**Kick-off: collaborative laser welding arm**

Small sheet-metal shops can't find enough welders for thin stainless work. Our dealers want a six-axis collaborative robot arm with a wobble laser welding gun, to sit on our welding table beside the operator. We expect to build 300 a year.

**What it must do**
- Carry 5 kg at the tool flange, gun and its mounting included.
- Reach at least 800 mm from the base axis to the centre of the last joint.
- Turn every joint at least 140° each way, at 150°/s or faster.
- Return to a taught point within 0.05 mm at the nozzle.
- Wobble the focus at least 2.5 mm across the seam.
- Hold its pose after an emergency stop or a loss of power.
- Weigh under 30 kg with the gun, so that two people can lift it onto the table.

**What it meets**
- Table: four M8 threads and two 6 mm dowel holes, all on a 160 mm circle.
- Tool flange: ISO 9409-1-50-4-M6.
- Supply: 48 V DC from the cell's controller, about 250 W in normal work.
- Laser: QBH plug on a 10 mm armoured fibre that may not bend tighter than 175 mm radius.
- Shield gas: argon at 0.5 bar through 4 mm tube.
- Protective window: 18 x 2 mm, changed by the operator without tools and without disturbing the focus.

**Where it works**
Spatter and fine metal dust land on everything; aim for IP54. The operator leads the arm by hand to teach it, so contact forces must stay within ISO/TS 15066. Dealers' technicians must be able to exchange any joint with hand tools.

**Who builds it**
We are a machining and assembly firm. We can't cut precision gears or wind motors, and two fitters must finish six arms a week.

The designer's answer:

### What the wrist and shoulder must hold

The worst static case is the arm stretched level. I place the full 5 kg 190 mm in front of the flange, where I estimate the gun's centre. With estimated link masses, the shoulder holds 9.81 x (8.2 x 0.21 + 3.3 x 0.65 + 1.5 x 0.83 + 2.0 x 0.93 + 5 x 1.13) = 124 N m. The elbow needs about 58 N m. The first wrist joint needs about 17 N m and the second about 14 N m.

The nozzle can stand 1.39 m from the shoulder axis. One arc minute of gear play there is 0.4 mm, against the 0.05 mm asked for. That rules out ordinary planetary gears, so I buy strain wave gears.

### Six joints from two sizes

Link lengths of 425 and 405 mm and a wrist offset of 102 mm give 932 mm of reach. An in-line wrist would be slimmer, but it usually needs belts or bevel gears inside the forearm. Three offset joints, each with its own drive, turn further and can be exchanged singly.

Six tailored joints would save weight, above all at the elbow. I use one large and one small joint three times each instead. Within a size only the leads differ, and the output side of the last joint. That gives 900 housings of each size a year.

| | Large | Small |
|---|---|---|
| Barrel | 116 mm | 78 mm |
| Motor, lasting | 1.8 N m | 0.3 N m |
| Joint, rated / peak | 130 / 190 N m | 10 / 28 N m |
| Brake at the motor | 2.4 N m | 0.35 N m |

The large motor gives 1.8 x 101 x 0.72 = 131 N m. In the small joint the gear sets the limit. At 3000 rpm both sizes turn at 3000 x 6 / 101 = 178°/s. The spring-applied brakes hold 2.4 x 101 = 242 N m and 0.35 x 101 = 35 N m before gear losses, so each joint holds its load without power.

### Keeping the drive in line

The gear, motor and rear-plate seats are bored from one end of the housing. The front bearing plate centres in the gear itself, and the cam floats 0.15 mm to each side on its hub. A lock ring and a shaft nut clamp the front bearing, which takes the gear's thrust both ways. The rear bearing slides under a 200 N wave washer (90 N in the wrist).

The motor encoder has 32 pole pairs, or 3232 per joint turn. At the nozzle's furthest reach one pole pair is 2π x 1390 / 3232 = 2.7 mm, so the chip must divide it at least 54 times. A second ring on the output tells which turn the motor is in.

### Getting eight wires through a turning joint

With the drives in a cabinet, 18 motor leads plus brake and encoder wires would pass the first joint. A driver board in each joint cuts this to eight wires in a 6.7 mm bunch. It runs through a 14 mm bore; the wrist bore is 9 mm. Rubber grips at both ends of the tube spread the twist along the lead and keep pull off the plugs.

The fibre can't go that way, because every turn inside the arm is far tighter than 175 mm. It runs outside and slides in a strap on the forearm. The last joint's travel is centred where the fibre lies opposite the wrist.

### Links that a technician can part

A ring of axial flange screws would need a wide rim or access from inside. I use a spigot in a socket with radial countersunk screws: ten M4 on the large couplings, eight M3 on the small. A guide pin allows only one position, and a silicone band covers the screws. At 190 N m of twist each M4 carries 190 / (10 x 0.051) = 373 N. At the upper tube the same moment bends the coupling, and the worst screw carries twice that, 745 N.

The upper tube is 86 mm outside with a 3 mm wall, and the forearm 68 mm with 2.5 mm. Stiffness sets these: the 5 kg load bends the two tubes by about 0.4 mm in all at the tool. The end fittings are bonded in and pinned.

The foot's four M8 bolts see about 190 / (2 x 0.08) = 1190 N each at the peak moment.

### Where the gun and its stiff plug go

From mirror to the end of the plug's boot, the fibre side of the gun is 256 mm long and can't bend. Standing out sideways, it would sweep a wide circle. I lay it along the bracket, with the mirror 308 mm from the flange, so the boot ends 52 mm in front of the flange. The barrel leaves at 120° to the grip.

Lenses of 50 and 160 mm focal length enlarge the fibre's core 3.2 times at the seam. The mirror meets the beam at 60°, so the beam swings across the seam by the mirror's own angle. A swing of 3 / 160 rad, or 1.1°, gives 3 mm of wobble. The focus lies 1.5 mm beyond the tip, and the nozzle screws 4 mm either way.

The protective window sits in a side drawer under a thumb screw. Lens and barrel stay in place when it comes out.

### How the pieces are made

- **Housings, elbow and foot:** cast in A356 and machined at the seats. Milling tees from solid would waste most of the block.
- **Caps:** moulded in PC-ABS, with draft and drafted screw wells.
- **Bearing plates, hubs, flanges and tubes:** turned aluminium; the output flanges are 7075-T6.
- **Shafts:** 42CrMo4, with closely held bearing journals.
- **Gun:** aluminium body, stainless barrel and nozzle tube, copper tip.
- **Bought:** gears, motors, brakes, bearings, seals, encoder rings, lenses, scanner, QBH socket and stop station.

### Building and opening it

Each joint is built and tried on the bench. Stator, shaft and gear go in from the output end, then the cam and the output flange. Brake, encoder and board follow under the cap. The first two joints and the upper tube are joined on the bench, where a straight driver reaches every screw. The rest is built up on the foot.

To exchange a joint, the technician opens the caps, unplugs the leads, pulls back the bands and undoes the radial screws. A groove in each housing's nose and the next link's guide slot (at the last joint, a second groove) take a gauge key for resetting zero.

### Check against the brief

The model below is still without the changes named here. The wrist gear, the shoulder's load, the safety-rated limits, the contact-force measurement, the leads' life and the encoder's air gap hold up its release; the shoulder's travel awaits the buyer's answer.

| Target | Verdict |
|---|---|
| 5 kg payload | Missed as a lasting load: stretched level, the first two wrist joints need 17 and 14 N m against 10 rated. Both stay under the 28 N m peak. The gun and bracket alone, about 2.6 kg, need about 10 N m. The wrist must get a larger gear, rated above 17 N m, which the motor can drive (0.3 x 101 x 0.72 = 22 N m), and a wider housing, since the present gear takes 70 of the barrel's 78 mm. The shoulder's spare 6 N m bear only 6 / (9.81 x 0.93) = 0.66 kg more on the three wrist joints together; if they gain more, the shoulder needs a stronger motor |
| 800 mm reach | Met, 932 mm |
| 140° each way | Missed at the shoulder: the elbow's 58 mm radius meets the table when sin a = (122 - 58) / 425, or 9° below level, which is 99° from upright. The drives allow 160° at the elbow and 175° elsewhere; with gun and fibre on, the other joints are to be tested. For 140° the shoulder must stand more than 425 x sin 50° + 58 = 384 mm high, on a foot over 262 mm taller; would 98°, just clear of the table, do for the buyer? |
| 150°/s | Met, 178°/s; the wrist gear's lasting rating applies at 2000 rpm, or 119°/s |
| 0.05 mm return | To be tested |
| 2.5 mm wobble | Met, 3 mm |
| Holds without power | Met, by the brake figures above |
| Under 30 kg | To be tested; estimate 24.5 kg, without the larger wrist or a taller foot |
| Table and tool flange | Met: four M8 and two 6 mm dowels on 160 mm; four M6 on 50 mm, with the 63 mm spigot |
| 48 V, 250 W | 48 V met, by 48 V motors and brakes; the draw is to be tested |
| QBH, argon, window size | Met: QBH socket, push-in fitting for 4 mm tube, 18 x 2 mm window |
| 175 mm fibre bend | To be tested; the estimate is 240 mm at the ends of the last joint's travel, but elsewhere the route is drawn down to 175 mm, with nothing to spare, and must be eased if any joint's travel tightens it |
| Window change | Met: thumb screw, and the lens stays |
| IP54 | To be tested |
| ISO/TS 15066 | To be tested |
| Joint exchange | Hand tools suffice, but the first two joints must go to a bench |
| 300 a year, two fitters | Build time to be tested |

Weak spots, all of which I accept but the shoulder's margin, for which the links must first be weighed, the unmeasured contact force, the limits that aren't yet safety-rated, the leads' life and the encoder's gap:
- The shoulder has only 6 N m between its static load and its rating.
- Contact force is judged from motor current, through gear friction. It must be measured with cold, stiff gears, for a blow and for a clamped hand, and speed and torque beside people capped to suit; if the arm is then too slow or too weak, the joints need torque sensors.
- There are no hard stops; the controller must also keep link from link. A hand can be crushed there or against the table, so these limits must be safety-rated and stop the arm on its brakes while there is still room for a hand between the links. At the table, where the gun has to work, the capped clamping force must protect it.
- The leads' life under twist is unproven. They must be cycled through each joint's full travel.
- Six stacked heights set the encoder's 0.4 mm air gap, which can vary by 0.18 mm. The chip's data must show that it reads finely enough from 0.22 to 0.58 mm; otherwise the ring needs shims.
- The grooved plate on the bracket weighs about 0.33 kg and doesn't carry the gun. It is the first place to recover payload.

design.py (build123d, millimetres) builds the pieces and their assembly, and ends with product, the parts list, where each made piece names the folder of its shop programs. Its other words: bodies: what moves as one, the first standing still; joins: how the copies of a body hold; joints: a tree, each at 0 in the pose drawn; couples: gears, screws, belts and cables; cables: drawn only; order: each copy with the way it comes from, and how far; show: about six seconds of the product at work; stands: false if it is held, hung or bolted down; mounted: what a wall, door or bench holds; part_of: the larger machine; yearly: how many are made in a year; spec: the ratings, loads, sizes and flows of such a product; drives: what moves each axis; tools: tool points with their payload; tolerances: datums, sizes and fits that matter, by piece. Part 1 of 4:

FILE: design.py
"""Six-axis collaborative arm, 5 kg, with a wobble laser welding gun on a ribbed bracket."""

import functools
import math
from types import SimpleNamespace

from build123d import *


# ---------------------------------------------------------------- axes and pose
SHOULDER_HEIGHT, UPPER_ARM, FOREARM, FLANGE_OFFSET = 122, 425, 405, 92
UPPER_ARM_RISE, FOREARM_RISE, WRIST_RISE = 59, -9.5, 53.5  # degrees above level
TOOL_SWING = 22  # degrees out of the arm's plane
TABLE_TURN = 20  # of the table's rows of holes

# ---------------------------------------------------------------- fits and fasteners
FIT, WIDE_FIT, BOND, PRESS = 0.03, 0.05, 0.1, 0.01  # on diameter: the play of pilots, of the wide ones and of bonded seats; the grip of bearing seats
CLOSE_FIT, PIN_PLAY, FREE = 0.02, 0.1, 0.2  # the play of the pilots that keep gear and motor in line; of a dowel that only clocks; of what must not touch
LEAD_IN, EDGE = 0.5, 0.3
PITCH = {3: 0.5, 4: 0.7, 5: 0.8, 6: 1, 8: 1.25}
CLEAR = {3: 3.4, 4: 4.5, 5: 5.5, 6: 6.6, 8: 9}
HEAD = {3: 5.5, 4: 7, 5: 8.5, 6: 10, 8: 13}
KEY = {3: 2.5, 4: 3, 5: 4, 6: 5, 8: 6}
SUNK_HEAD, SUNK_BY = 2.24, 0.25  # ISO 10642 head as a multiple of d; how far it lies under the face
FINE = 1  # pitch of the gun's threads
DOG, DOG_LENGTH, PIN, PIN_LENGTH = 2, 1.5, 3, 8  # the point of an ISO 4028 M3 screw; the dowel that clocks flanges and links

# ---------------------------------------------------------------- joint modules
CAP_SLANT, CAP_PROUD, CAP_TAPER, CAP_CROWN = 20, 0.4, 3, 3
CAP_FLOOR, CAP_WELL, CAP_BOSS = 2, 6.6, 10.4
GASKET, GASKET_GAP, RIM = 2, 1.3, 3  # foam free and squeezed; the housing's wall under it
CAST_STOCK, CORE_FILLET = 2, 1.5
BAND_STRETCH, BAND_SQUEEZE = 0.022, 0.5  # a seal band's bore is so much under its seat; its end presses so far on the slide ring
SLIDE_PLAY, CUSHION_RING, CUSHION_GAP = 0.4, 1.5, 1  # room behind a slide ring; the foam behind the last one, free and squeezed
GUIDE_AT, GUIDE_SLOT, ZERO_MARK = 3.5, (PIN + 0.05, 5.5), (3, 6, 0.8)  # a guide pin behind its port's face; width, length and depth
REGISTER, REGISTER_FIT, DIAPHRAGM, END_ROOM = 1.2, 0.01, (2.5, 3.2), 1.5  # the front plate's spigot in the gear; the diaphragm behind the gear's back; the room before the cam
PILLAR_ANGLES, PILLAR_FLATS, UPPER_PILLAR = (60, 180, 300), 5.5, 12
REAR_PLATE, REAR_LIP, REAR_RING, PRELOAD_SPRING, NOTCH_CORNER = 5.5, 1.5, 1.5, 1, 3.5
LEG, LEG_SIDES, LEG_TOP, LEG_CORNER, LEG_SCREW, LEG_PIN = 8, (-9, 11.5), 8, 5, 7.5, -6  # a carrier's leg: thickness, and what lies beside its pillar
CARRIER_DECK, DECK_GAP, BOARD_PIN, BOARD_PIN_DEPTH, THERMAL_PAD = 3, 3, 2, 6, (16, 26, 3.5)
BEARING_LIP, LOCK_RING, SHAFT_NUT, ROTOR_COLLAR = 1.5, 4.5, 3, 1.5  # lengths of what clamps the front bearing's two rings, and of the rotor's stop
LOCK_PITCH, LOCK_RELIEF, SPANNER_SLOT = 0.75, 1.5, (3, 1)  # the threads of lock ring and shaft nut
CAM_FLOAT, CAM_PLAY, HUB_FLANGE, HUB_COLLAR, OLDHAM, OLDHAM_TONGUE = 0.15, 0.04, 1.5, 1, 2, 4  # the cam floats so far to each side on its hub
HUB_LENGTH, HUB_DISC, HUB_RIM, RING_HUB, RING_SCREW_AT = 5, 2.5, 0.6, 8, 5.5  # the encoder hub on the shaft, and the output ring's hub
MAGNET, READ_CHIP, AIR_GAP, POLE_PAIRS = 1, 0.9, 0.4, 32  # an encoder ring's thickness, the height of its chip, and the air between them
READ_GAP = READ_CHIP + AIR_GAP
BOARD, WIRE_PLATE, RACEWAY = 1.6, 1.5, 0.5
BUSH, GROMMET_HOLE, RUBBER_LIP, RUBBER_SQUEEZE, NECK, TIE = 8, 10, 1.5, 0.4, (9, 3.5), (2.5, 1)  # grommet and bush have a neck for a cable tie
LEAD_ANGLE, RING_SCREW_ANGLE = 120, 240  # where motor and brake leads rise; where a key reaches the output ring


def joint_sizes(**given):
    """A module lies along z, its cap up and its output down; its side port leaves along +x at z = 0. Adds the heights of the stack."""
    s = SimpleNamespace(**given)
    s.rebate = s.port - 2 * s.band
    s.band_bore, s.band_end = round(s.rebate * (1 - BAND_STRETCH), 1), s.gap - s.slide_ring + BAND_SQUEEZE
    s.reach = s.port_face + s.gap + s.nose  # from this axis to the middle of the module on its port
    s.spigot = s.band_seat - 0.5
    s.gear_back = s.gear_length - s.nose
    s.seat = s.gear_back + s.front_plate
    s.ring_top = s.seat + s.ring
    s.seal_start = s.seat - 0.5
    s.front_shoulder = s.seal_start - BEARING_LIP
    s.front_bearing = s.front_shoulder - s.bearing[2]
    s.boss_end, s.lock_thread = s.front_bearing - LOCK_RING, s.bearing[1] + 2
    s.lock_thread_end = s.front_bearing + 0.5 - LOCK_RELIEF
    s.cam_start = s.pilot + END_ROOM - s.nose
    s.cam_end, s.nut_start = s.cam_start + s.cam, s.cam_start - 0.5
    s.hub_start, s.nut = s.nut_start + SHAFT_NUT, s.cam_hub + 2
    s.nut_thread_end = s.hub_start + 0.5
    s.pocket = s.pilot - s.nose - s.inner_seal[2]
    s.shaft_start = s.pocket + 0.5
    s.stator_start = s.stator_top - s.stator[2]
    s.rotor_start = s.stator_top - (s.stator[2] + s.rotor[1]) / 2
    s.plate_start, s.plate_top = s.stator_top + 0.5, s.deck + REAR_PLATE
    s.rear_bearing = s.plate_top - REAR_LIP - PRELOAD_SPRING - s.bearing[2]
    s.brake_top = s.plate_top + s.brake[1]
    s.encoder_start = s.brake_top + 0.5
    s.shaft_end = s.encoder_start + HUB_LENGTH
    s.tube_bearing_at = s.shaft_end + 0.5
    s.encoder_top = s.tube_bearing_at + s.tube_bearing[2] + FREE
    s.board = s.encoder_top + MAGNET + READ_GAP
    s.carrier_deck, s.output_ring_at = s.board - DECK_GAP, s.board + BOARD + READ_GAP
    s.wire_plate = s.board + BOARD + UPPER_PILLAR
    s.pillar_top = s.wire_plate + WIRE_PLATE + UPPER_PILLAR
    s.tube_top = s.output_ring_at + RING_HUB
    s.tube_seat, s.ring_seat = s.tube_bearing[0], s.tube_bearing[0] - 0.5
    s.upper_neck, s.lower_neck = s.wire_plate + WIRE_PLATE + RUBBER_LIP + NECK[1], -s.nose - s.floor - RUBBER_LIP - NECK[1]
    s.board_d = s.barrel - 2 * RIM - s.board_play
    s.carrier_bore = s.board_d - 2 * LEG
    s.carrier_disc = s.carrier_bore - 2 * LEG_CORNER + 1
    return s


LARGE = joint_sizes(
    name="Large", barrel=116, port=114, wall=4, blend=8, nose=66, port_face=74, cut=50, cap_top=88, cap_edge=8, cap_wall=2.5,
    pillar_circle=98, clock=30,
    band=1.5, band_seat=12, gap=4, slide_ring=1.5, socket=102, screw=4, radial_screws=10, radial_length=12,  # coupling
    gear=110, gear_length=34, gear_ring=22, race=85, roller=4, spline=63, flex_wall=0.7, cam=13, cam_hub=28, oldham=38, register=92,  # size 25 gear unit
    gear_circle=102, output_circle=77, gear_screws=12, output_screws=16, gear_screw_length=35, output_screw_length=16, gear_start=15,
    floor=7, cup=86, pilot=4.5, o_ring=(60, 1.5), output_seal=6, front_plate=5, front_boss=48, ring=12, sleeve=89, lug=9,
    stator=(80, 52, 34), stator_top=8, rotor=(51, 25), deck=12.5, plate_pilot=76, bearing=(25, 37, 7), seal=(28, 37, 4), inner_seal=(22, 28, 4),
    washer=(36.4, 29.2, 0.5), waves=4, washer_free=1.9, preload=200,
    shaft_bore=19, nut_thread=24, rotor_seat=28, hub_seat=24.5, flat=11.5, tube=(18, 14), tube_bearing=(17, 23, 4),
    brake=(68, 18), brake_circle=59, brake_screw_length=25, encoder_hub=33, encoder=(34.5, 20), pole=1.5, carrier_hole=44,
    board_play=4, plate_hub=42, carrier_screw_length=30, harness_notch=(20, 41), notch=(16, 42),
    bend=9, lead=2.4, lead_circle=72,
    plugs=dict(port=(30, 18), tube=(30, -18), port_power=(44, 41), tube_power=(44, -41), motor=(43, 145), brake=(44, 97)))  # radius and angle on the board
SMALL = joint_sizes(
    name="Small", barrel=78, port=76, wall=4, blend=7, nose=47, port_face=52, cut=36, cap_top=74, cap_edge=5, cap_wall=2.2,
    pillar_circle=62, clock=0,
    band=1, band_seat=9, gap=3, slide_ring=1, socket=66, screw=3, radial_screws=8, radial_length=10,  # coupling
    gear=70, gear_length=23.5, gear_ring=15, race=52, roller=3, spline=36, flex_wall=0.5, cam=7, cam_hub=19, oldham=27, register=57,  # size 14 gear unit
    gear_circle=64, output_circle=44, gear_screws=8, output_screws=8, gear_screw_length=25, output_screw_length=10, gear_start=0,
    floor=5, cup=53, pilot=3.5, o_ring=(34, 1), output_seal=4, front_plate=4, front_boss=32, ring=9, sleeve=57, lug=8,
    stator=(50, 30, 20), stator_top=2, rotor=(29, 12), deck=5, plate_pilot=47, bearing=(17, 26, 5), seal=(20, 26, 4), inner_seal=(15, 21, 3),
    washer=(25.4, 20.6, 0.5), waves=3, washer_free=1.7, preload=90,
    shaft_bore=13, nut_thread=16, rotor_seat=20, hub_seat=16.5, flat=7.7, tube=(12.5, 9), tube_bearing=(12, 18, 4),
    brake=(44, 14), brake_circle=37, brake_screw_length=20, encoder_hub=25, encoder=(29, 15.4), pole=1.28, carrier_hole=33,
    board_play=2, plate_hub=36, carrier_screw_length=25, harness_notch=(12, 25), notch=(11, 27.5),
    bend=7.5, lead=1.4, lead_circle=45,
    plugs=dict(port=(25.5, 33), tube=(25.5, -33), motor=(28.2, 149), brake=(28, 91)))  # radius and angle on the board
MOTOR_PLUG, SMALL_PLUG, TOOL_LINK_PLUG = (5.5, 12, 17), (4.5, 5.9, 8), (4.5, 9.9, 8)  # Amass MR30 with 3 poles, JST PH with 2 and with 4, mated
POWER_PLUG, LINK_PLUG = (12.5, 12, 21), (7.4, 9.7, 17.3)  # Molex Mega-Fit 2 x 2 and Micro-Fit 2 x 3, mated
MOTOR_PIN, MOTOR_PIN_PITCH, BOARD_HOLE, BOARD_PIN_HOLE = 1.8, 3.5, 3.2, 2.1
POWER_PIN, POWER_PIN_PITCH, POWER_PEG = 1.8, 5.7, (-5.6, -5.3)  # the holes of a Mega-Fit header
MAIN_WIRE, WRIST_WIRE, THIN_WIRE = 2.4, 1.8, 1.4  # 14, 18 and 22 AWG in ETFE
SAFE_WIRES, BUS_WIRES = [(THIN_WIRE, "orange"), (THIN_WIRE, "black")], [(THIN_WIRE, "white"), (THIN_WIRE, "blue")]
# A lead's wires as they lie round its bunch, the bunch's diameter, and the smaller bore of the rubber that grips it
MAIN_LEAD = SimpleNamespace(bunch=6.7, grip=6, wires=[wire for colour, thin in zip(2 * ("red", "black"), SAFE_WIRES + BUS_WIRES) for wire in ((MAIN_WIRE, colour), thin)])
WRIST_LEAD = SimpleNamespace(bunch=4.6, grip=4, wires=[(WRIST_WIRE, "red"), *SAFE_WIRES, (WRIST_WIRE, "black"), *BUS_WIRES])
TOOL_LEAD = SimpleNamespace(bunch=3.4, grip=3, wires=SAFE_WIRES + BUS_WIRES)
RATIO = 101  # 200 teeth on the fixed flexspline, 202 on the output ring

# ---------------------------------------------------------------- foot and links
FOOT, FOOT_RIM, FOOT_CONE, FOOT_WALL = 184, 10, 38, 7
FOOT_CIRCLE, FOOT_BOLTS, FOOT_POCKET = 160, 4, 48  # the pockets are centred on the rim
FOOT_MOUTH, FOOT_NECK, FOOT_SEAT = 167, 98, 9  # the hollow as cast, and the height of the bolts' seats
FOOT_RELIEF, FOOT_PAD = (4, 1.5), 56  # the rim stands clear of the table between the bolts' pads
FOOT_BOLT, FOOT_PIN, FOOT_PIN_TURN, FOOT_SLOT = 20, 6, 9, 8  # two dowels beside the bolts, one in a hole and one in a slot
TABLE_TOP = FOOT_BOLT - FOOT_SEAT  # the height of the table's face over the bolts' ends
FOOT_TOP = SHOULDER_HEIGHT - LARGE.nose - LARGE.gap
INLET, INLET_PITCH, INLET_THREAD, INLET_DEPTH, INLET_SEAT = 20, 1.5, 11, 32, 26  # M20 x 1.5 supply socket
INLET_BOSS, INLET_AT, INLET_FACE, INLET_SPOT, INLET_TURN = 34, 19, 88.5, 1.5, 45  # it lies level in a boss at the back, 30 under the shoulder's sweep
UPPER_TUBE, UPPER_BORE, FLARE, FLARE_RADIUS = 86, 80.5, 18, 20
FORE_TUBE, FORE_BORE = 68, 63.5
TUBE_STEP, PLUG_LENGTH, FLARE_BORE = 0.5, 22, 73  # the tubes are bored out by TUBE_STEP for the bonded ends
LINK_PIN, LINK_PIN_LENGTH, LINK_PIN_AT = 4, 8, PLUG_LENGTH / 2  # on the far side, a dowel sets and locks each bonded end
ELBOW_NECK, ELBOW_BLEND, ELBOW_WALL = 81, 14, 5
UPPER_START = LARGE.port_face + LARGE.gap + FLARE
UPPER_LENGTH = UPPER_ARM - 2 * UPPER_START
FORE_START = ELBOW_NECK + SMALL.gap
FORE_LENGTH = FOREARM - FORE_START - SMALL.port_face - SMALL.gap
STRAP, STRAP_THICK, UPPER_STRAP_AT, FORE_STRAP_AT, SLEEVE, FIBRE = 22, 2, 217, 202, 10, 10
BUCKLE, BUCKLE_WIRE, BUCKLE_ANGLE = (9, 28), 2.5, 262

# ---------------------------------------------------------------- tool end
TOOL_BORE, RING_SEAT, RING_START, RING_WIDTH, LIGHT_RING, WINDOW = 56, 70, 75, 5, 77, 28
TOOL_SCREW_CIRCLE, TOOL_SCREW_SEAT, TOOL_SCREW_DEPTH, TOOL_PILOT, TOOL_CLOCK = 63, 8, 9, 2, 22.5
TOOL_PIN_TURN, TOOL_PIN_DEPTH, FLANGE_DOWEL_DEPTH, RING_SQUEEZE = 12.5, 5, 3.5, 1
WINDOW_DEPTH, WINDOW_ANGLES, PANEL_PITCH = 4.5, (45, 135), 0.75
BUTTON_AT, BUTTON, BUTTON_HEAD, SOCKET_AT, TOOL_SOCKET, SPOT = 60, 10, 12, 63, 8, 0.8
FLANGE, FLANGE_STEP, FLANGE_CIRCLE, FLANGE_RECESS, FLANGE_PIN = 63, 6, 50, 31.5, 6  # ISO 9409-1-50-4-M6
FLANGE_THREAD, FLANGE_PIN_DEPTH = 8.8, 7
FLANGE_LENGTH = FLANGE_OFFSET - RING_START - RING_WIDTH
TOOL_BOARD, TOOL_PILLAR, TOOL_PILLAR_THREAD, TOOL_PILLAR_CIRCLE, TOOL_PILLAR_START = 53, 5, 7, 40, 90
TOOL_BOARD_AT = -FLANGE_LENGTH - TOOL_PILOT - TOOL_PILLAR
TOOL_PLUGS = dict(link=(13, 345), button=(13, 45), socket=(13, 135))  # radius and angle on the board
TOOL_BEND, LINK_LOOP_START, PANEL_LOOP, PANEL_LOOP_TURNS = 6, 135, 19, (15, 110, 200)  # the spare turns of the three leads: their bends, the way out of the bush, the outer circle

# ---------------------------------------------------------------- bracket: z out of the flange, x across the plate, y toward the gun
BLOCK, BLOCK_CORNER, ADAPTER, POST_PLATE, CORNER_SCREWS = 66, 3, 11, 9, 52
POST, POST_END = 58, 228
POST_BORE, POST_BORE_DEPTH, POST_CIRCLE, PLATE_PILOT, BRACKET_PIN, BRACKET_PIN_LENGTH = 42, 92, 50, 30, 4, 20
ADAPTER_PILOT, ADAPTER_SEAT, POST_THREAD, RIB_PIN_DEPTH, CLAMP_THREAD = 3, 6.2, 13, 8, 11
POST_START = ADAPTER + POST_PLATE
POST_FLAT, POST_BACK, POST_BACK_START = 17, 2, 120
RIB_START, RIB_END, RIB_WIDTH, RIB_THICK = 116, 381, 50, 10
GROOVE, GROOVE_DEPTH, GROOVE_PITCH, GROOVES, GROOVE_START, GROOVE_END, CROSS_GROOVE = 3, 1.5, 8, 5, 119, 366, 240
RIB_SCREWS, RIB_PINS, END_SCREWS, RIB_SCREW_SPAN, RIB_PIN = (129, 190), (165, 190), 374, 32, 5
END_BLOCK, END_TONGUE, END_DEPTH = 18, 14, 22
SADDLE_AT, SADDLE, SADDLE_WIDTH, SADDLE_SCREWS, CLAMP_SCREWS, CLAMP_SLIT, CLAMP_TOP = 208, 28, 54, 14, 42, 1, 20
SADDLE_STEM, SADDLE_WING, SADDLE_CORNER, SADDLE_PINS, SHORT_PIN, PIN_DEPTH = 28, 18, 6, 18, 10, 5.5
GUARD_TIP, GUARD_BASE, GUARD = 69, 36, 1.5

# ---------------------------------------------------------------- gun: the mirror at the origin, the grip along +x
GUN_OFFSET, MIRROR_AT, BARREL_ANGLE, GUN_THICK = 60, 308, -120, 32
MOTOR_ANGLE = (180 + BARREL_ANGLE) / 2
BARREL_LEG, BARREL_WIDTH, MOTOR_LEG, MOTOR_WIDTH, GRIP_WIDTH, GUN_CORNER = 56, 36, 76, 26, 32, 6
GRIP_START = round(MOTOR_LEG * math.cos(math.radians(MOTOR_ANGLE)) + MOTOR_WIDTH / 2 * math.sin(math.radians(MOTOR_ANGLE)), 1)
GRIP, GRIP_END, FIBRE_SOCKET, FIBRE_PLUG, GUN_PIN = 30, 120, 36, 100, (20, 10)  # GUN_PIN: y and z of the dowel's hole in the body's back
SADDLE_END = MIRROR_AT - GRIP_START  # the body's back stops on the saddle
BEAM, LENS, LENS_THICK, GLASS, CUSHION = 15, 18, 4, 2, 1.2  # CUSHION: a 1.5 O-ring squeezed
LENS_BORE, RETAINER, RETAINER_NOSE, WINDOW_SEAL = LENS + 0.05, 5, 1.8, 2.5  # a retaining ring's length and that of its plain nose; the window's ring
GUN_THREAD, NOSE_LENGTH, SOCKET_THREAD, COVER, COVER_SCREWS = 20, 8, 8, 1.5, 25
WOBBLE, WOBBLE_START, WOBBLE_SCREW, MIRROR, MIRROR_BORE = 18, 30, 56, (14, 2, 30), 16  # met at 60 degrees, the mirror shows 14 x 15 to a beam of 6 to 8
FIBRE_END, COLLIMATOR_FOCUS, FOCUS, SILICA, WORK_AT = 6, 50, 160, 1.45, 183.5  # the fibre's end in its socket, two focal lengths, the index, the focus


def crown(focus):
    """The height of a plano-convex lens's dome."""
    radius = (SILICA - 1) * focus
    return radius - math.sqrt(radius ** 2 - (BEAM / 2) ** 2)


def back_focus(focus):
    """From the rim on which a lens seats, through its flat side, to its focus."""
    return LENS_THICK + focus - (LENS_THICK + crown(focus)) / SILICA


COLLIMATOR_AT = round(GRIP_END + FIBRE_END - back_focus(COLLIMATOR_FOCUS), 2)
LENS_AT = round(WORK_AT - back_focus(FOCUS) - GLASS * (1 - 1 / SILICA), 1)
DRAWER_AT, DRAWER, DRAWER_CORNER, DRAWER_END, DRAWER_LEDGE = 36.5, (30, 7), 3, 13, 1.5  # the slot for the window's drawer, in the far side
DRAWER_FRONT, DRAWER_FRONT_AT, DRAWER_SCREW, DRAWER_SEAL, DRAWER_GROOVE = (34, 19, 4), -3.5, (12, -9), (21, 24, 1.6), 1.3
DRAWER_LEAD_IN, DRAWER_RELIEF = (1.2, 30), (20.4, 0.8)  # depth and angle at the slot's mouth; the plain bore on each side of the slot
GAS_AT, COVER_THREAD, TIP_LENGTH, BOOT, FOCUS_RANGE = 43.5, 7.5, 8, 6, 4
BARREL, BARREL_END, NUT, NUT_END, NOZZLE, NOZZLE_START, NOZZLE_END = 22, 85, 24, 95, 16, 74, 142
TIP_THREAD, TIP_COLLAR, TIP_END, TIP_CONE, TIP_MOUTH = 12, 7, 182, (12, 8), 6
SEAM_AT, SEAM_GROOVE, BARREL_SCREW_AT, BARREL_SCREW = 29, (1, 0.5), 51, 14  # the seam across the barrel's leg; the screw that locks the barrel
CUFF_START = 200  # where the cuff opens
BARREL_FLATS, NUT_FLATS, TIP_FLATS = (20, BARREL_END - 7, BARREL_END), (22, NUT_END - 6, NUT_END), (14, NOZZLE_END + 1, NOZZLE_END + TIP_COLLAR)  # across, from, to

# ---------------------------------------------------------------- on the table
STOP_BOX_AT, STOP_BOX_TURN, STOP_BOX, STOP_BASE, STOP_LID, MUSHROOM = (121, -296), 32, 68, 32, 20, 40
STOP_LEAD, STOP_GLAND = 20, 14  # height and length of the cable gland
SLEEVE_GROMMET_AT, LEAD_GROMMET_AT = (-118, 175), (290, 60)
FIXTURE_AT, FIXTURE, FIXTURE_BOLTS = (-909, -357), (290, 360, 20), 250  # the work and its holder
TOGGLE_AT, TOGGLE_REACH, TOGGLE_HEIGHT, BOLT_HEAD, KNOB = 150, 55, 26, 12, (20, 30)
COUPON, SEAM_TURN = (170, 85, 1.5), 50  # one sheet under each clamp; the seam lies in the gun's plane, so that the wobble crosses it

UP = (Align.CENTER, Align.CENTER, Align.MIN)
DOWN = (Align.CENTER, Align.CENTER, Align.MAX)


# ================================================================ features
def polar(radius, angle):
    return radius * math.cos(math.radians(angle)), radius * math.sin(math.radians(angle))


def circle_of(diameter, count, start=0):
    return [polar(diameter / 2, start + 360 * k / count) for k in range(count)]


def square_of(side):
    return [(x * side / 2, y * side / 2) for x, y in ((1, 1), (-1, 1), (-1, -1), (1, -1))]


def on_top(points, z):
    """Places of holes and screws that go in downward at height z."""
    return [Pos(x, y, z) for x, y in points]


def from_below(points, z):
    return [Pos(x, y, z) * Rot(180, 0, 0) for x, y in points]


def radial(diameter, z, count, start=0):
    """Places round a cylinder, each with its z pointing out."""
    return [Rot(0, 0, start + 360 * k / count) * Pos(diameter / 2, 0, z) * Rot(0, 90, 0) for k in range(count)]


def chamfered(outline):
    """A lathe outline of (diameter, z) or (diameter, z, chamfer) corners as plain (diameter, z) points."""
    points = []
    for k, (d, z, *size) in enumerate(outline):
        for other in (outline[k - 1], outline[(k + 1) % len(outline)]) if size else ():
            share = size[0] / math.hypot((other[0] - d) / 2, other[1] - z)
            points.append((d + (other[0] - d) * share, z + (other[1] - z) * share))
        if not size:
            points.append((d, z))
    return points


def half_section(outline):
    """The sketch that revolves about z into a turned piece."""
    return Plane.XZ * Face(Wire.make_polygon([(d / 2, z) for d, z in chamfered(outline)]))


def ring_outline(outer, inner, start, end, edge=None):
    corner = (edge,) if edge else ()
    return [(outer, start, *corner), (outer, end, *corner), (inner, end, *(corner if inner else ())), (inner, start, *(corner if inner else ()))]


def tap_drill(d, pitch=None):
    return round(d - (pitch or PITCH[d]), 2)


def drill_depth(d, depth, pitch=None):
    """How deep a blind hole is drilled under a thread of that depth."""
    return depth + 3 * (pitch or PITCH[d])


class Bore(BasePartObject):
    """A stepped hole, down from each location: (diameter, depth) for each step. The last one ends flat or in a drill's point."""

    def __init__(self, *steps, point=False, sunk=0):
        outline, level = [(0, 1), (steps[0][0], 1)], 0
        if sunk:
            outline, level = [(0, EDGE), (sunk + 2 * EDGE, EDGE)], (steps[0][0] - sunk) / 2
        for k, (d, depth) in enumerate(steps):
            outline += [(d, level), (d, -depth)] if k or sunk else [(d, -depth)]
            level = -depth
        outline.append((0, level - point * steps[-1][0] / 2 / math.tan(math.radians(59))))
        super().__init__(Solid.revolve(half_section(outline), 360, Axis.Z), mode=Mode.SUBTRACT)


def TappedHole(d, depth, pitch=None):
    return Bore((d, depth), (tap_drill(d, pitch), drill_depth(d, depth, pitch)), point=True)


def ReamedHole(d, depth):
    return Bore((d, depth), (d - 0.2, depth + 1), point=True)


def SunkHole(d, depth):
    return Bore((CLEAR[d], depth), sunk=SUNK_HEAD * d + 2 * SUNK_BY)


def cut_flats(across, start, end):
    """Two flats for a spanner."""
    with Locations((0, 0, start)):
        with GridLocations(2 * across, 0, 2, 1):
            Box(across, 2 * across, end - start, align=UP, mode=Mode.SUBTRACT)


def thread(male, d, pitch, start, end):
    return {"male": male, "d": d, "pitch": pitch, "from": list(start), "to": list(end)}


# ================================================================ the coupling between two links
def side_port(face):
    """The frame of a port on the x axis; z points out of it."""
    return Plane((face, 0, 0), x_dir=(0, 0, 1), z_dir=(1, 0, 0)).location


def coupling_places(s, diameter):
    """The ring of radial screws, in the frame of a port's face."""
    return radial(diameter, -s.band_seat / 2, s.radial_screws, 180 / s.radial_screws)


def guide_place(diameter):
    """The guide pin, between two screws: a link goes on one way only."""
    return radial(diameter, -GUIDE_AT, 1, 180)[0]


def cut_socket(s, port):
    """A port's seat for the band, its bore for the spigot, its countersunk holes and the slot for the guide pin."""
    depth = s.band_seat + 0.5
    revolve(port * half_section(ring_outline(s.port + 12, s.rebate, -s.band_seat, 1)), Axis(port), mode=Mode.SUBTRACT)
    with Locations(port):
        Bore((s.socket, depth), sunk=s.socket + 2 * LEAD_IN)
    with Locations(*[port * place for place in coupling_places(s, s.rebate)]):
        SunkHole(s.screw, (s.rebate - s.socket) / 2 + 1)
    with Locations(port * Pos(-(s.socket + s.rebate) / 4, 0)):
        Box(s.rebate - s.socket, *GUIDE_SLOT, align=DOWN, mode=Mode.SUBTRACT)


def tap_spigot(s, face):
    """The radial threads and the guide pin's hole in a spigot whose shoulder lies at the height face."""
    with Locations(*[Pos(0, 0, face) * place for place in coupling_places(s, s.socket)]):
        Bore((s.screw, (s.socket - s.cup) / 2 + 0.5))
    with Locations(Pos(0, 0, face) * guide_place(s.socket)):
        ReamedHole(PIN, (s.socket - s.cup) / 2 + 0.5)


def cut_zero_mark(diameter, middle):
    """To master an axis, a gauge key is laid from this groove into the guide slot of the next link."""
    width, length, depth = ZERO_MARK
    with BuildSketch(Plane.YZ.offset(depth - diameter / 2)) as sketch:
        with Locations((0, middle)):
            SlotOverall(length, width, rotation=90)
    extrude(sketch.sketch, -2 * depth, mode=Mode.SUBTRACT)


# ================================================================ housings and caps
def slant(s, lift=0):
    """The plane on which the cap sits: low at the back, high over the port."""
    return Plane((0, 0, s.cut), x_dir=(1, 0, 0)).rotated((0, -CAP_SLANT, 0)).offset(lift)


@functools.cache
def tee(barrel, port, blend):
    """Barrel and side port with the blend between them, both overlong."""
    with BuildPart() as part:
        Cylinder(barrel / 2, 2 * barrel + 40, rotation=(0, 0, 180))
        Cylinder(port / 2, barrel, rotation=(0, 90, 0), align=UP)
        fillet(part.edges().filter_by(GeomType.BSPLINE), blend)
    return part.part


def housing_room(s, stock=0):
    """What the sand core leaves open above the gear: three pockets between the stator sleeve's lugs, the barrel above them, and the port."""
    room, deck = s.barrel - 2 * s.wall, s.deck + stock
    lugs = [Rot(0, 0, s.clock + angle) for angle in PILLAR_ANGLES]
    with BuildPart() as pockets:
        with BuildSketch(Plane.XY.offset(s.ring_top)) as sketch:
            Circle(room / 2)
            Circle(s.sleeve / 2, mode=Mode.SUBTRACT)
            with Locations(*lugs):
                Rectangle(room, s.lug, align=(Align.MIN, Align.CENTER), mode=Mode.SUBTRACT)
            fillet([corner for corner in sketch.vertices() if abs(corner.Y) > EDGE], CORE_FILLET + 0.5)
        extrude(amount=deck - s.ring_top)
        fillet(pockets.edges().group_by(Axis.Z)[0], CORE_FILLET)
    with BuildPart() as part:
        Cylinder(s.socket / 2 - CAST_STOCK, s.port_face + 20, rotation=(0, 90, 0), align=UP)
        with Locations((0, 0, s.ring_top + CORE_FILLET + 0.5)):
            Cylinder(s.barrel / 2, s.nose, rotation=(0, 0, 180), align=DOWN, mode=Mode.SUBTRACT)
        with BuildSketch(Plane.XY.offset(s.ring_top)):
            with Locations(*lugs):
                Rectangle(room, s.lug, align=(Align.MIN, Align.CENTER))
            Circle(room / 2 + 0.5, mode=Mode.INTERSECT)
            Circle(room / 2 - 2 * CORE_FILLET)
        extrude(amount=deck - s.ring_top, mode=Mode.SUBTRACT)
        add(pockets.part)
        with Locations((0, 0, deck)):
            Cylinder(room / 2, s.cap_top + 20 - deck, rotation=(0, 0, 180), align=UP)
    return part.part


def gear_points(s):
    return circle_of(s.gear_circle, s.gear_screws, s.gear_start)


def output_points(s):
    return circle_of(s.output_circle, s.output_screws)


def output_pin_point(s):
    return polar(s.output_circle / 2, 180 / s.output_screws)


def pillar_points(s, clock=0):
    return [polar(s.pillar_circle / 2, clock + angle) for angle in PILLAR_ANGLES]


def beside_pillars(s, aside):
    return pillar_points(s, math.degrees(2 * aside / s.pillar_circle))


def board_pin_points(s):
    return beside_pillars(s, LEG_PIN)[1:]


def zero_mark_at(s):
    return 1 + ZERO_MARK[1] / 2 - s.nose


def housing(s):
    with BuildPart() as part:
        add(tee(s.barrel, s.port, s.blend))
        split(bisect_by=Plane.XY.offset(-s.nose), keep=Keep.TOP)
        split(bisect_by=Plane.YZ.offset(s.port_face), keep=Keep.BOTTOM)
        split(bisect_by=slant(s), keep=Keep.BOTTOM)
        add(housing_room(s), mode=Mode.SUBTRACT)
        # Seats of the gear unit, the stator and the rear plate, all bored from the nose
        with Locations(*from_below([(0, 0)], -s.nose)):
            Bore((s.gear, s.nose + s.seat), (s.stator[0], s.nose + s.stator_top), (s.plate_pilot, s.nose + s.deck + 1), sunk=s.gear + 2 * LEAD_IN)
        with Locations(*from_below([(0, 0)], s.seat)):
            Bore((s.stator[0], 1), sunk=s.stator[0] + 2 * LEAD_IN)
        with Locations((0, 0, s.deck)):
            Cylinder(s.barrel / 2 - RIM, s.cap_top, rotation=(0, 0, 180), align=UP, mode=Mode.SUBTRACT)
        with Locations(*from_below(gear_points(s), s.seat)):
            TappedHole(s.screw, s.ring + 1.5)
        with Locations(*on_top(pillar_points(s, s.clock), s.deck)):
            TappedHole(3, 6)
        cut_socket(s, side_port(s.port_face))
        cut_zero_mark(s.barrel, zero_mark_at(s))
    return part.part


def make_large_housing():
    return housing(LARGE)


def make_small_housing():
    return housing(SMALL)


@functools.cache
def cap_form(name, wall=0):
    """The cap's outside; with a wall, the room in it, which runs on past the rim."""
    s = SIZES[name]
    rim, top = s.barrel / 2 + CAP_PROUD - wall, s.barrel / 2 - CAP_TAPER - wall
    dome = (s.barrel / 2 - CAP_TAPER) ** 2 / (2 * CAP_CROWN)
    with BuildPart() as part:
        with BuildSketch(slant(s, GASKET_GAP - wall / 10)):
            Ellipse(rim / math.cos(math.radians(CAP_SLANT)), rim)
        with BuildSketch(Plane.XY.offset(s.cap_top - wall)):
            Circle(top)
        loft()
        with Locations((0, 0, s.cap_top - dome - 0.1)):
            Sphere(dome - wall, rotation=(90, 0, 0), mode=Mode.INTERSECT)
        fillet(part.faces().filter_by(GeomType.SPHERE).edges(), s.cap_edge - wall)
    return part.part


def cap_room(s):
    """The room in the cap, less the three bosses that stand on the pillars."""
    with BuildPart() as part:
        add(cap_form(s.name, s.cap_wall))
        with BuildSketch(Plane.XY.offset(s.pillar_top)):
            with PolarLocations(s.pillar_circle / 2, 3, s.clock + PILLAR_ANGLES[0]):
                Circle(CAP_BOSS / 2)
                Rectangle(CAP_BOSS, CAP_BOSS - 3, align=(Align.MIN, Align.CENTER))
        extrude(amount=s.cap_top - s.pillar_top, taper=-1, mode=Mode.SUBTRACT)
    return part.part


def cap_wells(s):
    """The screws' wells and holes, with their draft."""
    seat = s.pillar_top + CAP_FLOOR
    well = [(0, s.pillar_top), (CLEAR[3], s.pillar_top), (CLEAR[3] + 0.1, seat), (CAP_WELL - 0.4, seat), (CAP_WELL, s.cap_top), (0, s.cap_top)]
    return [Pos(x, y) * Solid.revolve(half_section(well), 360, Axis.Z) for x, y in pillar_points(s, s.clock)]


def cap(s):
    with BuildPart() as part:
        add(cap_form(s.name))
        add(cap_room(s), mode=Mode.SUBTRACT)
        add(cap_wells(s), mode=Mode.SUBTRACT)
    return part.part


def make_large_cap():
    return cap(LARGE)


def make_small_cap():
    return cap(SMALL)


def gasket(s):
    with BuildPart() as part:
        with BuildSketch():
            for radius, mode in ((s.barrel / 2, Mode.ADD), (s.barrel / 2 - RIM, Mode.SUBTRACT)):
                Ellipse(radius / math.cos(math.radians(CAP_SLANT)), radius, mode=mode)
        extrude(amount=GASKET)
    return part.part


def make_large_cap_gasket():
    return gasket(LARGE)


def make_small_cap_gasket():
    return gasket(SMALL)


def revolved(outline):
    with BuildPart() as part:
        revolve(half_section(outline), Axis.Z)
    return part.part


def seal_band(s):
    """Covers the radial screws, and presses the slide ring on the next housing's nose; in the frame of the port's face."""
    # Its bore is drawn as made and its outside as stretched on
    return revolved(ring_outline(s.port, s.band_bore, -s.band_seat, s.band_end))


def make_large_seal_band():
    return seal_band(LARGE)


def make_small_seal_band():
    return seal_band(SMALL)


def slide_ring(s):
    """Keeps spatter and dust from the lip seal behind it."""
    return revolved(ring_outline(s.port, s.socket + 2 * FREE, 0, s.slide_ring))


def make_large_slide_ring():
    return slide_ring(LARGE)


def make_small_slide_ring():
    return slide_ring(SMALL)


def make_ring_cushion():
    """Presses the last joint's slide ring, where there is no band."""
    return revolved(ring_outline(SMALL.port, SMALL.socket + 2 * FREE, 0, CUSHION_RING))


# ================================================================ inside a joint, all
def o_ring_groove(s):
    """Root diameter, start and end of the groove in the output pilot: a fifth of squeeze."""
    middle, cord = s.pilot / 2 - s.nose, s.o_ring[1]
    return s.spline - 1.6 * cord, middle - 0.7 * cord, middle + 0.7 * cord


def gear_side(s, outer, room):
    """The part of an outline that meets the gear: the room for the slide ring, its hub, the pilot, the inner seal's pocket and the wire tube's seat."""
    face, top, step = -s.nose, s.pilot - s.nose, -s.nose - s.slide_ring - room
    return [(outer, step, EDGE), (s.socket, step), (s.socket, face, EDGE), (s.spline - FIT, face), (s.spline - FIT, top, LEAD_IN),
            (s.inner_seal[1], top, EDGE), (s.inner_seal[1], s.pocket), (s.tube_seat, s.pocket)]


def cut_gear_side(s):
    root, start, end = o_ring_groove(s)
    revolve(half_section(ring_outline(s.spline + 1, root, start, end)), Axis.Z, mode=Mode.SUBTRACT)
    with Locations(*from_below(output_points(s), -s.nose - s.floor)):
        Bore((CLEAR[s.screw], s.floor + 0.5))
    with Locations(*on_top([output_pin_point(s)], -s.nose)):
        Bore((PIN, s.floor + 0.5))


def output_flange_outline(s):
    shoulder, floor = -s.nose - s.gap, -s.nose - s.floor
    end = shoulder - s.spigot
    return [(s.socket - WIDE_FIT, end, LEAD_IN), (s.socket - WIDE_FIT, shoulder), (s.rebate, shoulder, EDGE),
            *gear_side(s, s.rebate, SLIDE_PLAY), (s.tube_seat, floor), (s.cup, floor), (s.cup, end, LEAD_IN)]


def output_flange(s):
    with BuildPart() as part:
        revolve(half_section(output_flange_outline(s)), Axis.Z)
        cut_gear_side(s)
        tap_spigot(s, -s.nose - s.gap)
    return part.part


def make_large_output_flange():
    return output_flange(LARGE)


def make_small_output_flange():
    return output_flange(SMALL)


def wire_tube_outline(s):
    """Guides the harness through the drive, and turns the output encoder's ring.
    It is bonded into the flange while its upper end lies in its bearing, and slides out of that bearing when the flange is drawn."""
    start, end, seat, journal, hub = -s.nose - s.floor, s.tube_top, s.tube_seat - BOND / 2, s.tube_seat - CLOSE_FIT, s.ring_seat - CLOSE_FIT
    low, high, step = s.pocket, s.shaft_end - 1, s.output_ring_at - AIR_GAP
    return [(seat, start, EDGE), (seat, low), (s.tube[0], low), (s.tube[0], high), (journal, high), (journal, step), (hub, step), (hub, end, EDGE),
            (s.tube[1], end, LEAD_IN), (s.tube[1], start, LEAD_IN)]


def make_large_wire_tube():
    return revolved(wire_tube_outline(LARGE))


def make_small_wire_tube():
    return revolved(wire_tube_outline(SMALL))


def motor_shaft_outline(s):
    """From the gear end: the inner seal's land, the nut's thread, the cam hub's seat, the front journal, the shaft seal's land, the rotor, the rear journal, the brake."""
    journal, rotor, collar, hub = s.bearing[0] + PRESS, s.rotor_seat - BOND / 2, s.rotor_seat + 3, s.hub_seat - FIT
    land, relief, seat_start = s.inner_seal[0], s.nut_thread - 1, s.nut_thread_end + LOCK_RELIEF
    front_end, collar_start, rear_end = s.front_bearing + EDGE, s.rotor_start - ROTOR_COLLAR, s.rear_bearing + s.bearing[2] + 0.5
    return [(land - 2 * EDGE, s.shaft_start), (land, s.shaft_start + 1), (land, s.nut_start), (s.nut_thread, s.nut_start + LEAD_IN), (s.nut_thread, s.nut_thread_end),
            (relief, s.nut_thread_end), (relief, seat_start), (hub, seat_start, LEAD_IN), (hub, front_end), (journal, front_end + LEAD_IN), (journal, s.front_shoulder),
            (s.seal[0] - 1, s.front_shoulder), (s.seal[0], s.front_shoulder + 1), (s.seal[0], collar_start), (collar, collar_start, EDGE), (collar, s.rotor_start, EDGE),
            (rotor, s.rotor_start), (rotor, s.rear_bearing, EDGE), (journal, s.rear_bearing), (journal, rear_end), (hub, rear_end + 1), (hub, s.shaft_end, EDGE),
            (s.shaft_bore, s.shaft_end, EDGE), (s.shaft_bore, s.shaft_start, EDGE)]


def shaft_flats(s):
    """From and to: the flat for the cam's hub, and that for the brake disc and the encoder hub."""
    return (s.nut_start, s.cam_end + OLDHAM + 1), (s.plate_top + 1, s.shaft_end)


def motor_shaft(s):
    with BuildPart() as part:
        revolve(half_section(motor_shaft_outline(s)), Axis.Z)
        for start, end in shaft_flats(s):
            with Locations((s.flat, 0, start)):
                Box(2, s.hub_seat, end - start, align=(Align.MIN, Align.CENTER, Align.MIN), mode=Mode.SUBTRACT)
    return part.part


def make_large_motor_shaft():
    return motor_shaft(LARGE)


def make_small_motor_shaft():
    return motor_shaft(SMALL)


def front_plate_outline(s):
    """Its spigot centres it, and so the shaft, in the gear itself; its rim is free of the housing, and its face of the diaphragm.
    The bearing goes in from the gear's side under the lock ring, the seal from the motor's."""
    seal, seal_end, lip = s.seal[1], s.seal_start + s.seal[2], s.bearing[1] - 3
    seat, seat_end, relief = s.bearing[1] - PRESS, s.lock_thread_end + LOCK_RELIEF, s.lock_thread + FREE
    spigot, face = s.register - REGISTER_FIT, s.gear_back - REGISTER
    return [(s.front_boss, s.boss_end, LEAD_IN), (s.front_boss, face), (spigot, face, EDGE), (spigot, s.gear_back), (s.gear - FREE, s.gear_back, EDGE), (s.gear - FREE, s.seat, LEAD_IN),
            (seal + 4, s.seat), (seal + 4, seal_end, EDGE), (seal, seal_end, EDGE), (seal, s.seal_start), (lip, s.seal_start), (lip, s.front_shoulder), (seat, s.front_shoulder),
            (seat, seat_end, EDGE), (relief, seat_end), (relief, s.lock_thread_end), (s.lock_thread, s.lock_thread_end), (s.lock_thread, s.boss_end)]


def front_plate(s):
    with BuildPart() as part:
        revolve(half_section(front_plate_outline(s)), Axis.Z)
        with Locations(*on_top(gear_points(s), s.seat)):
            Hole(CLEAR[s.screw] / 2)
    return part.part


def make_large_front_plate():
    return front_plate(LARGE)


def make_small_front_plate():
    return front_plate(SMALL)


def lock_ring_outline(s):
    """Clamps the front bearing's outer ring on the plate's lip, so that it takes the gear's thrust both ways; set with thread lock."""
    bore = s.bearing[1] - 3
    return [(s.lock_thread, s.boss_end), (s.lock_thread, s.front_bearing, LEAD_IN), (bore, s.front_bearing), (bore, s.boss_end)]


def shaft_nut_outline(s):
    """Clamps the cam's hub and the front bearing's inner ring on the shaft's shoulder; set with thread lock, from the output side."""
    return ring_outline(s.nut, s.nut_thread, s.nut_start, s.hub_start)


def slotted_ring(outline):
    """Four slots in the lower face take a pronged socket."""
    with BuildPart() as part:
        revolve(half_section(outline), Axis.Z)
        with Locations((0, 0, outline[0][1])):
            with PolarLocations(0, 2, angular_range=180):
                Box(outline[0][0] + 1, *SPANNER_SLOT, align=UP, mode=Mode.SUBTRACT)
    return part.part


def make_large_lock_ring():
    return slotted_ring(lock_ring_outline(LARGE))


def make_small_lock_ring():
    return slotted_ring(lock_ring_outline(SMALL))


def make_large_shaft_nut():
    return slotted_ring(shaft_nut_outline(LARGE))


def make_small_shaft_nut():
    return slotted_ring(shaft_nut_outline(SMALL))


def rear_plate_outline(s):
    """The rear bearing slides in its seat under the wave washer, which takes the play out of both bearings.
    The ring on top centres the brake inside and the driver carrier outside."""
    lip, hole, seat = s.plate_top - REAR_LIP, s.washer[1], s.bearing[1] + CLOSE_FIT
    pilot, ring, ring_top, brake = s.plate_pilot - CLOSE_FIT, s.carrier_bore - FIT, s.plate_top + REAR_RING, s.brake[0] + BOND
    return [(pilot, s.plate_start, LEAD_IN), (pilot, s.deck), (s.board_d, s.deck, EDGE), (s.board_d, s.plate_top, EDGE), (ring, s.plate_top), (ring, ring_top, EDGE),
            (brake, ring_top, EDGE), (brake, s.plate_top), (hole, s.plate_top, EDGE), (hole, lip), (seat, lip), (seat, s.plate_start, EDGE)]


def plate_notches(s):
    """Angle, width and inner radius of the ways for the harness and for the motor's leads."""
    return [(0, *s.harness_notch), (LEAD_ANGLE, s.notch[0], s.lead_circle / 2 - s.lead)]


def notch_sketch(notches, corner=NOTCH_CORNER):
    with BuildSketch() as sketch:
        for angle, width, radius in notches:
            with Locations(Rot(0, 0, angle) * Pos(radius, 0)):
                RectangleRounded(60, width, corner, align=(Align.MIN, Align.CENTER))
    return sketch.sketch


def brake_points(s):
    return circle_of(s.brake_circle, 3, PILLAR_ANGLES[0])


def rear_plate(s):
    with BuildPart() as part:
        revolve(half_section(rear_plate_outline(s)), Axis.Z)
        extrude(notch_sketch(plate_notches(s)), s.brake_top, mode=Mode.SUBTRACT)
        with Locations(*on_top(pillar_points(s), s.plate_top)):
            SunkHole(3, REAR_PLATE + 1)
        with Locations(*on_top(brake_points(s) + beside_pillars(s, LEG_SCREW), s.plate_top)):
            Hole(3 / 2)
    return part.part


def make_large_rear_plate():
    return rear_plate(LARGE)


def make_small_rear_plate():
    return rear_plate(SMALL)


def carrier_outline(s):
    hole, under = s.carrier_hole, s.carrier_deck - CARRIER_DECK
    return [(s.board_d, s.plate_top, EDGE), (s.board_d, s.board), (s.carrier_bore, s.board), (s.carrier_bore, s.carrier_deck), (hole, s.carrier_deck), (hole, under, EDGE),
            (s.carrier_bore, under), (s.carrier_bore, s.plate_top, EDGE)]


def carrier_sketch(s, near, far):
    """The deck with three arms, whose sides lie so far beside the pillars."""
    with BuildSketch() as sketch:
        Circle(s.carrier_disc / 2)
        with Locations(*[Rot(0, 0, angle) * Pos(0, near) for angle in PILLAR_ANGLES]):
            Rectangle(s.board_d, far - near, align=(Align.MIN, Align.MIN))
        fillet(sketch.vertices().filter_by(lambda v: abs(Vector(v).length - s.carrier_disc / 2) < 0.01 and abs(v.Y) > 0.01), LEG_CORNER)
    return sketch.sketch


def driver_carrier(s):
    """Holds the board true to the shaft, leads its heat to the housing, and takes the knocks on the cap."""
    with BuildPart() as part:
        revolve(half_section(carrier_outline(s)), Axis.Z)
        extrude(carrier_sketch(s, *LEG_SIDES), s.board, mode=Mode.INTERSECT)
        with BuildSketch(Plane.XY.offset(s.carrier_deck)) as steps:
            Circle(s.board_d / 2 + 1)
            with PolarLocations(s.board_d / 2, 3, PILLAR_ANGLES[0]):
                Rectangle(3 * LEG, LEG_TOP, mode=Mode.SUBTRACT)
        extrude(steps.sketch, DECK_GAP, mode=Mode.SUBTRACT)
        with Locations(*on_top(pillar_points(s), s.board)):
            TappedHole(3, 6)
        with Locations(*on_top(beside_pillars(s, LEG_SCREW), s.carrier_deck)):
            Bore((6, CARRIER_DECK), (CLEAR[3], s.board))
        with Locations(*on_top(board_pin_points(s), s.carrier_deck)):
            ReamedHole(BOARD_PIN, BOARD_PIN_DEPTH)
    return part.part


def make_large_driver_carrier():
    return driver_carrier(LARGE)

def make_small_driver_carrier():
    return driver_carrier(SMALL)


def encoder_hub_outline(s):
    """Screwed to the motor shaft's end, it carries the wire tube's bearing, and the motor's ring inside a rim."""
    ring, rim, step = s.encoder[0] + BOND / 2, s.encoder_top + HUB_RIM, s.encoder_top - HUB_DISC
    disc, seat, lip = s.encoder[0] + 2, s.tube_bearing[1] - PRESS, s.tube_bearing[1] - 3
    return [(s.encoder_hub, s.encoder_start, EDGE), (s.encoder_hub, step), (disc, step, EDGE), (disc, rim, EDGE), (ring, rim), (ring, s.encoder_top), (seat, s.encoder_top, EDGE),
            (seat, s.tube_bearing_at), (lip, s.tube_bearing_at), (lip, s.shaft_end), (s.hub_seat, s.shaft_end), (s.hub_seat, s.encoder_start, EDGE)]


def hub_screw_place(s, diameter):
    return radial(diameter, s.encoder_start + HUB_LENGTH / 2, 1)[0]


def encoder_hub(s):
    with BuildPart() as part:
        revolve(half_section(encoder_hub_outline(s)), Axis.Z)
        with Locations(hub_screw_place(s, s.encoder_hub)):
            Bore((3, (s.encoder_hub - s.hub_seat) / 2 + 0.5))
    return part.part


def make_large_encoder_hub():
    return encoder_hub(LARGE)


def make_small_encoder_hub():
    return encoder_hub(SMALL)


def driver_board(s):
    with BuildPart() as part:
        with BuildSketch():
            Circle(s.board_d / 2)
            Circle(s.tube_seat / 2 + 1, mode=Mode.SUBTRACT)
            add(notch_sketch([(0, *s.harness_notch), (LEAD_ANGLE, *s.notch)], 2), mode=Mode.SUBTRACT)
            with Locations(*pillar_points(s)):
                Circle(BOARD_HOLE / 2, mode=Mode.SUBTRACT)
            with Locations(*board_pin_points(s)):
                Circle(BOARD_PIN_HOLE / 2, mode=Mode.SUBTRACT)
            with Locations(Rot(0, 0, s.plugs["motor"][1]) * Pos(s.plugs["motor"][0], 0)):
                with GridLocations(0, MOTOR_PIN_PITCH, 1, 3):
                    Circle(MOTOR_PIN / 2, mode=Mode.SUBTRACT)
            for radius, angle in [place for kind, place in s.plugs.items() if kind.endswith("power")]:
                with Locations(Rot(0, 0, angle) * Pos(radius, 0)):
                    with Locations(*square_of(POWER_PIN_PITCH), POWER_PEG):
                        Circle(POWER_PIN / 2, mode=Mode.SUBTRACT)
        extrude(amount=BOARD)
    return part.part


def make_large_driver_board():
    return driver_board(LARGE)


def make_small_driver_board():
    return driver_board(SMALL)


def wire_plate(s):
    with BuildPart() as part:
        with BuildSketch() as sketch:
            Circle(s.plate_hub / 2)
            with PolarLocations(s.pillar_circle / 4, 3, PILLAR_ANGLES[0]):
                SlotCenterToCenter(s.pillar_circle / 2, 7.5)
            fillet(sketch.vertices().filter_by(lambda v: abs(Vector(v).length - s.plate_hub / 2) < 0.01 and v.X < s.plate_hub / 2 - 0.01), 3)
            Circle(GROMMET_HOLE / 2, mode=Mode.SUBTRACT)
            with Locations(*pillar_points(s)):
                Circle(CLEAR[3] / 2, mode=Mode.SUBTRACT)
        extrude(amount=WIRE_PLATE)
    return part.part


def make_large_wire_plate():
    return wire_plate(LARGE)


def make_small_wire_plate():
    return wire_plate(SMALL)


# ---------------------------------------------------------------- bought parts of a joint
def gear_case(s):
    """Outer ring of the crossed roller bearing, with the hat-shaped flexspline."""
    start, middle, flex = s.gear_back - s.gear_ring, s.gear_back - s.gear_ring / 2 - 1, s.spline - 0.4
    race, (back, front) = s.race + 0.1, (s.gear_back - depth for depth in DIAPHRAGM)
    with BuildPart() as part:
        revolve(half_section([(s.gear - CLOSE_FIT, start, LEAD_IN), (s.gear - CLOSE_FIT, s.gear_back, LEAD_IN), (s.register, s.gear_back, 0.2), (s.register, back),
                              (flex - 2 * s.flex_wall, back), (flex - 2 * s.flex_wall, s.cam_start), (flex, s.cam_start), (flex, front), (race, front),
                              (race, middle + s.roller), (race + 2 * s.roller, middle), (race, middle - s.roller), (race, start)]), Axis.Z)
        with Locations(*on_top(gear_points(s), s.gear_back)):
            Hole(CLEAR[s.screw] / 2)
    return part.part


def gear_output(s):
    """Circular spline and inner ring, with the crossed rollers."""
    middle, end = s.gear_back - s.gear_ring / 2 - 1, s.gear_back - DIAPHRAGM[1] - 1.3
    with BuildPart() as part:
        revolve(half_section([(s.race, -s.nose, EDGE), (s.race, middle - s.roller), (s.race + 2 * s.roller, middle), (s.race, middle + s.roller), (s.race, end),
                              (s.spline, end), (s.spline, -s.nose, EDGE)]), Axis.Z)
        with Locations(*from_below(output_points(s), -s.nose)):
            Bore((s.screw, 3 * s.screw))
        with Locations(*from_below([output_pin_point(s)], -s.nose)):
            Bore((PIN + PIN_PLAY, PIN_LENGTH / 2 + 1))
    return part.part


def oldham_tongues(s, angles, play=0):
    """The tongues on hub and cam; with play, the ring's notches for them."""
    length = (s.oldham - s.cam_hub) / 4
    with BuildSketch() as sketch:
        with Locations(*[Rot(0, 0, angle) * Pos((s.oldham - length) / 2 - FREE, 0) for angle in angles]):
            Rectangle(length + 4 * CAM_FLOAT * bool(play), OLDHAM_TONGUE + play)
    return sketch.sketch


def wave_generator(s):
    """The cam floats on its hub, so that the gear's teeth centre it. It enters the flexspline last, at the open end."""
    # The oval cam and its thin bearing are drawn as one round disc
    cam, bore, floor = s.spline - 0.6 - 2 * s.flex_wall, s.cam_hub + 2 * CAM_FLOAT, s.hub_start + HUB_COLLAR + CAM_PLAY
    with BuildPart() as part:
        revolve(half_section([(cam, s.cam_start, LEAD_IN), (cam, s.cam_end, LEAD_IN), (bore, s.cam_end), (bore, floor), (s.nut + 1, floor), (s.nut + 1, s.cam_start)]), Axis.Z)
        extrude(Pos(0, 0, s.cam_end) * oldham_tongues(s, (90, 270)), OLDHAM - FREE)
    return part.part


def oldham_ring(s):
    with BuildPart() as part:
        with BuildSketch(Plane.XY.offset(s.cam_end)):
            Circle(s.oldham / 2)
            Circle(s.cam_hub / 2 + 2 * CAM_FLOAT, mode=Mode.SUBTRACT)
            add(oldham_tongues(s, (0, 90, 180, 270), CLOSE_FIT), mode=Mode.SUBTRACT)
        extrude(amount=OLDHAM - CAM_PLAY)
    return part.part


def flatted_bore(s, diameter):
    with BuildSketch() as sketch:
        Circle(diameter / 2)
        split(bisect_by=Plane.YZ.offset(s.flat + FIT), keep=Keep.BOTTOM)
    return sketch.sketch


def cam_hub(s):
    """Slides on the shaft's flat, up to the front bearing's inner ring."""
    # The washer and snap ring that keep the cam on it are drawn as a collar
    collar, flange = s.hub_start + HUB_COLLAR, s.cam_end + OLDHAM
    with BuildPart() as part:
        revolve(half_section([(0, s.hub_start), (s.nut, s.hub_start), (s.nut, collar), (s.cam_hub, collar), (s.cam_hub, flange), (s.oldham, flange), (s.oldham, flange + HUB_FLANGE, EDGE),
                              (s.cam_hub, flange + HUB_FLANGE), (s.cam_hub, s.front_bearing), (s.hub_seat, s.front_bearing, EDGE), (s.hub_seat, flange), (0, flange)]), Axis.Z)
        extrude(flatted_bore(s, s.hub_seat), -s.nose, mode=Mode.SUBTRACT)
        extrude(Pos(0, 0, flange) * oldham_tongues(s, (0, 180)), FREE - OLDHAM)
    return part.part


def stator(s):
    """The stack between its two potted winding heads."""
    (outer, bore, _), stack = s.stator, (s.rotor_start, s.rotor_start + s.rotor[1])
    return revolved([(outer - BOND / 2, s.stator_start, LEAD_IN), (outer - BOND / 2, s.stator_top, LEAD_IN), (bore + 3, s.stator_top, 1), (bore + 3, stack[1]),
                     (bore, stack[1]), (bore, stack[0]), (bore + 3, stack[0]), (bore + 3, s.stator_start, 1)])


def rotor(s):
    return revolved(ring_outline(s.rotor[0], s.rotor_seat, s.rotor_start, s.rotor_start + s.rotor[1], EDGE))


def bearing_ring(sizes, outer):
    # The balls are drawn as a ridge in the outer ring, which runs in the inner ring's raceway
    bore, outside, width = sizes
    land = bore + 0.32 * (outside - bore) + FREE * outer
    race = [(land, 0, EDGE), (land, width / 2 - RACEWAY), (land - 2 * RACEWAY, width / 2), (land, width / 2 + RACEWAY), (land, width, EDGE)]
    return revolved([*race, *[(outside if outer else bore, z, EDGE) for z in (width, 0)]])


def lip_seal(lip, outer, width):
    """Its open side, toward the grease, lies on z = 0."""
    return revolved([(outer, 0), (outer, width, EDGE), (lip + 2, width), (lip, 1), (lip, 0.5), (lip + 1.5, 0.5), (lip + 3, width - 1), (outer - 2, width - 1), (outer - 2, 0)])


def shaft_seal(s):
    return lip_seal(*s.seal)


def inner_seal(s):
    """Pressed into the output flange, it runs on the motor shaft's end, and keeps the grease out of the gap round the wire tube."""
    return lip_seal(*s.inner_seal)


def output_seal(s):
    """Pressed into the housing's nose, it runs on the gear's output ring."""
    return lip_seal(s.race, s.gear, s.output_seal)


def preload_spring(s):
    # Its waves are drawn as a solid ring of the fitted height
    top = s.plate_top - REAR_LIP
    return revolved(ring_outline(*s.washer[:2], top - PRELOAD_SPRING, top))


def brake_body(s):
    """Magnet, armature and pressure plate round the friction disc."""
    disc, bore = s.plate_top + 2, s.hub_seat + 5.2
    with BuildPart() as part:
        revolve(half_section([(s.brake[0], s.plate_top), (s.brake[0], s.brake_top, LEAD_IN), (bore, s.brake_top), (bore, disc + 2.1), (s.brake_circle - 5, disc + 2.1),
                              (s.brake_circle - 5, disc - 0.1), (bore, disc - 0.1), (bore, s.plate_top)]), Axis.Z)
        with Locations(*on_top(brake_points(s), s.brake_top)):
            Hole(CLEAR[3] / 2)
    return part.part


def brake_disc(s):
    disc, hub = s.plate_top + 2, s.hub_seat + 5
    with BuildPart() as part:
        revolve(half_section([(0, disc), (s.brake_circle - 6, disc), (s.brake_circle - 6, disc + 2), (hub, disc + 2), (hub, disc + 8), (0, disc + 8)]), Axis.Z)
        extrude(flatted_bore(s, s.hub_seat + BOND / 2), s.brake_top, mode=Mode.SUBTRACT)
    return part.part


def motor_encoder_ring(s):
    """Read from under the board. The joint's angle comes from this ring, through the gear's 101 : 1.
    Its two tracks of narrow poles give the absolute angle; their field dies out within 3 mm, short of the other ring's chip."""
    return revolved(ring_outline(*s.encoder, s.encoder_top, s.encoder_top + MAGNET, 0.2))


def ring_screw_place(s, diameter):
    return radial(diameter, s.output_ring_at + RING_SCREW_AT, 1, RING_SCREW_ANGLE)[0]
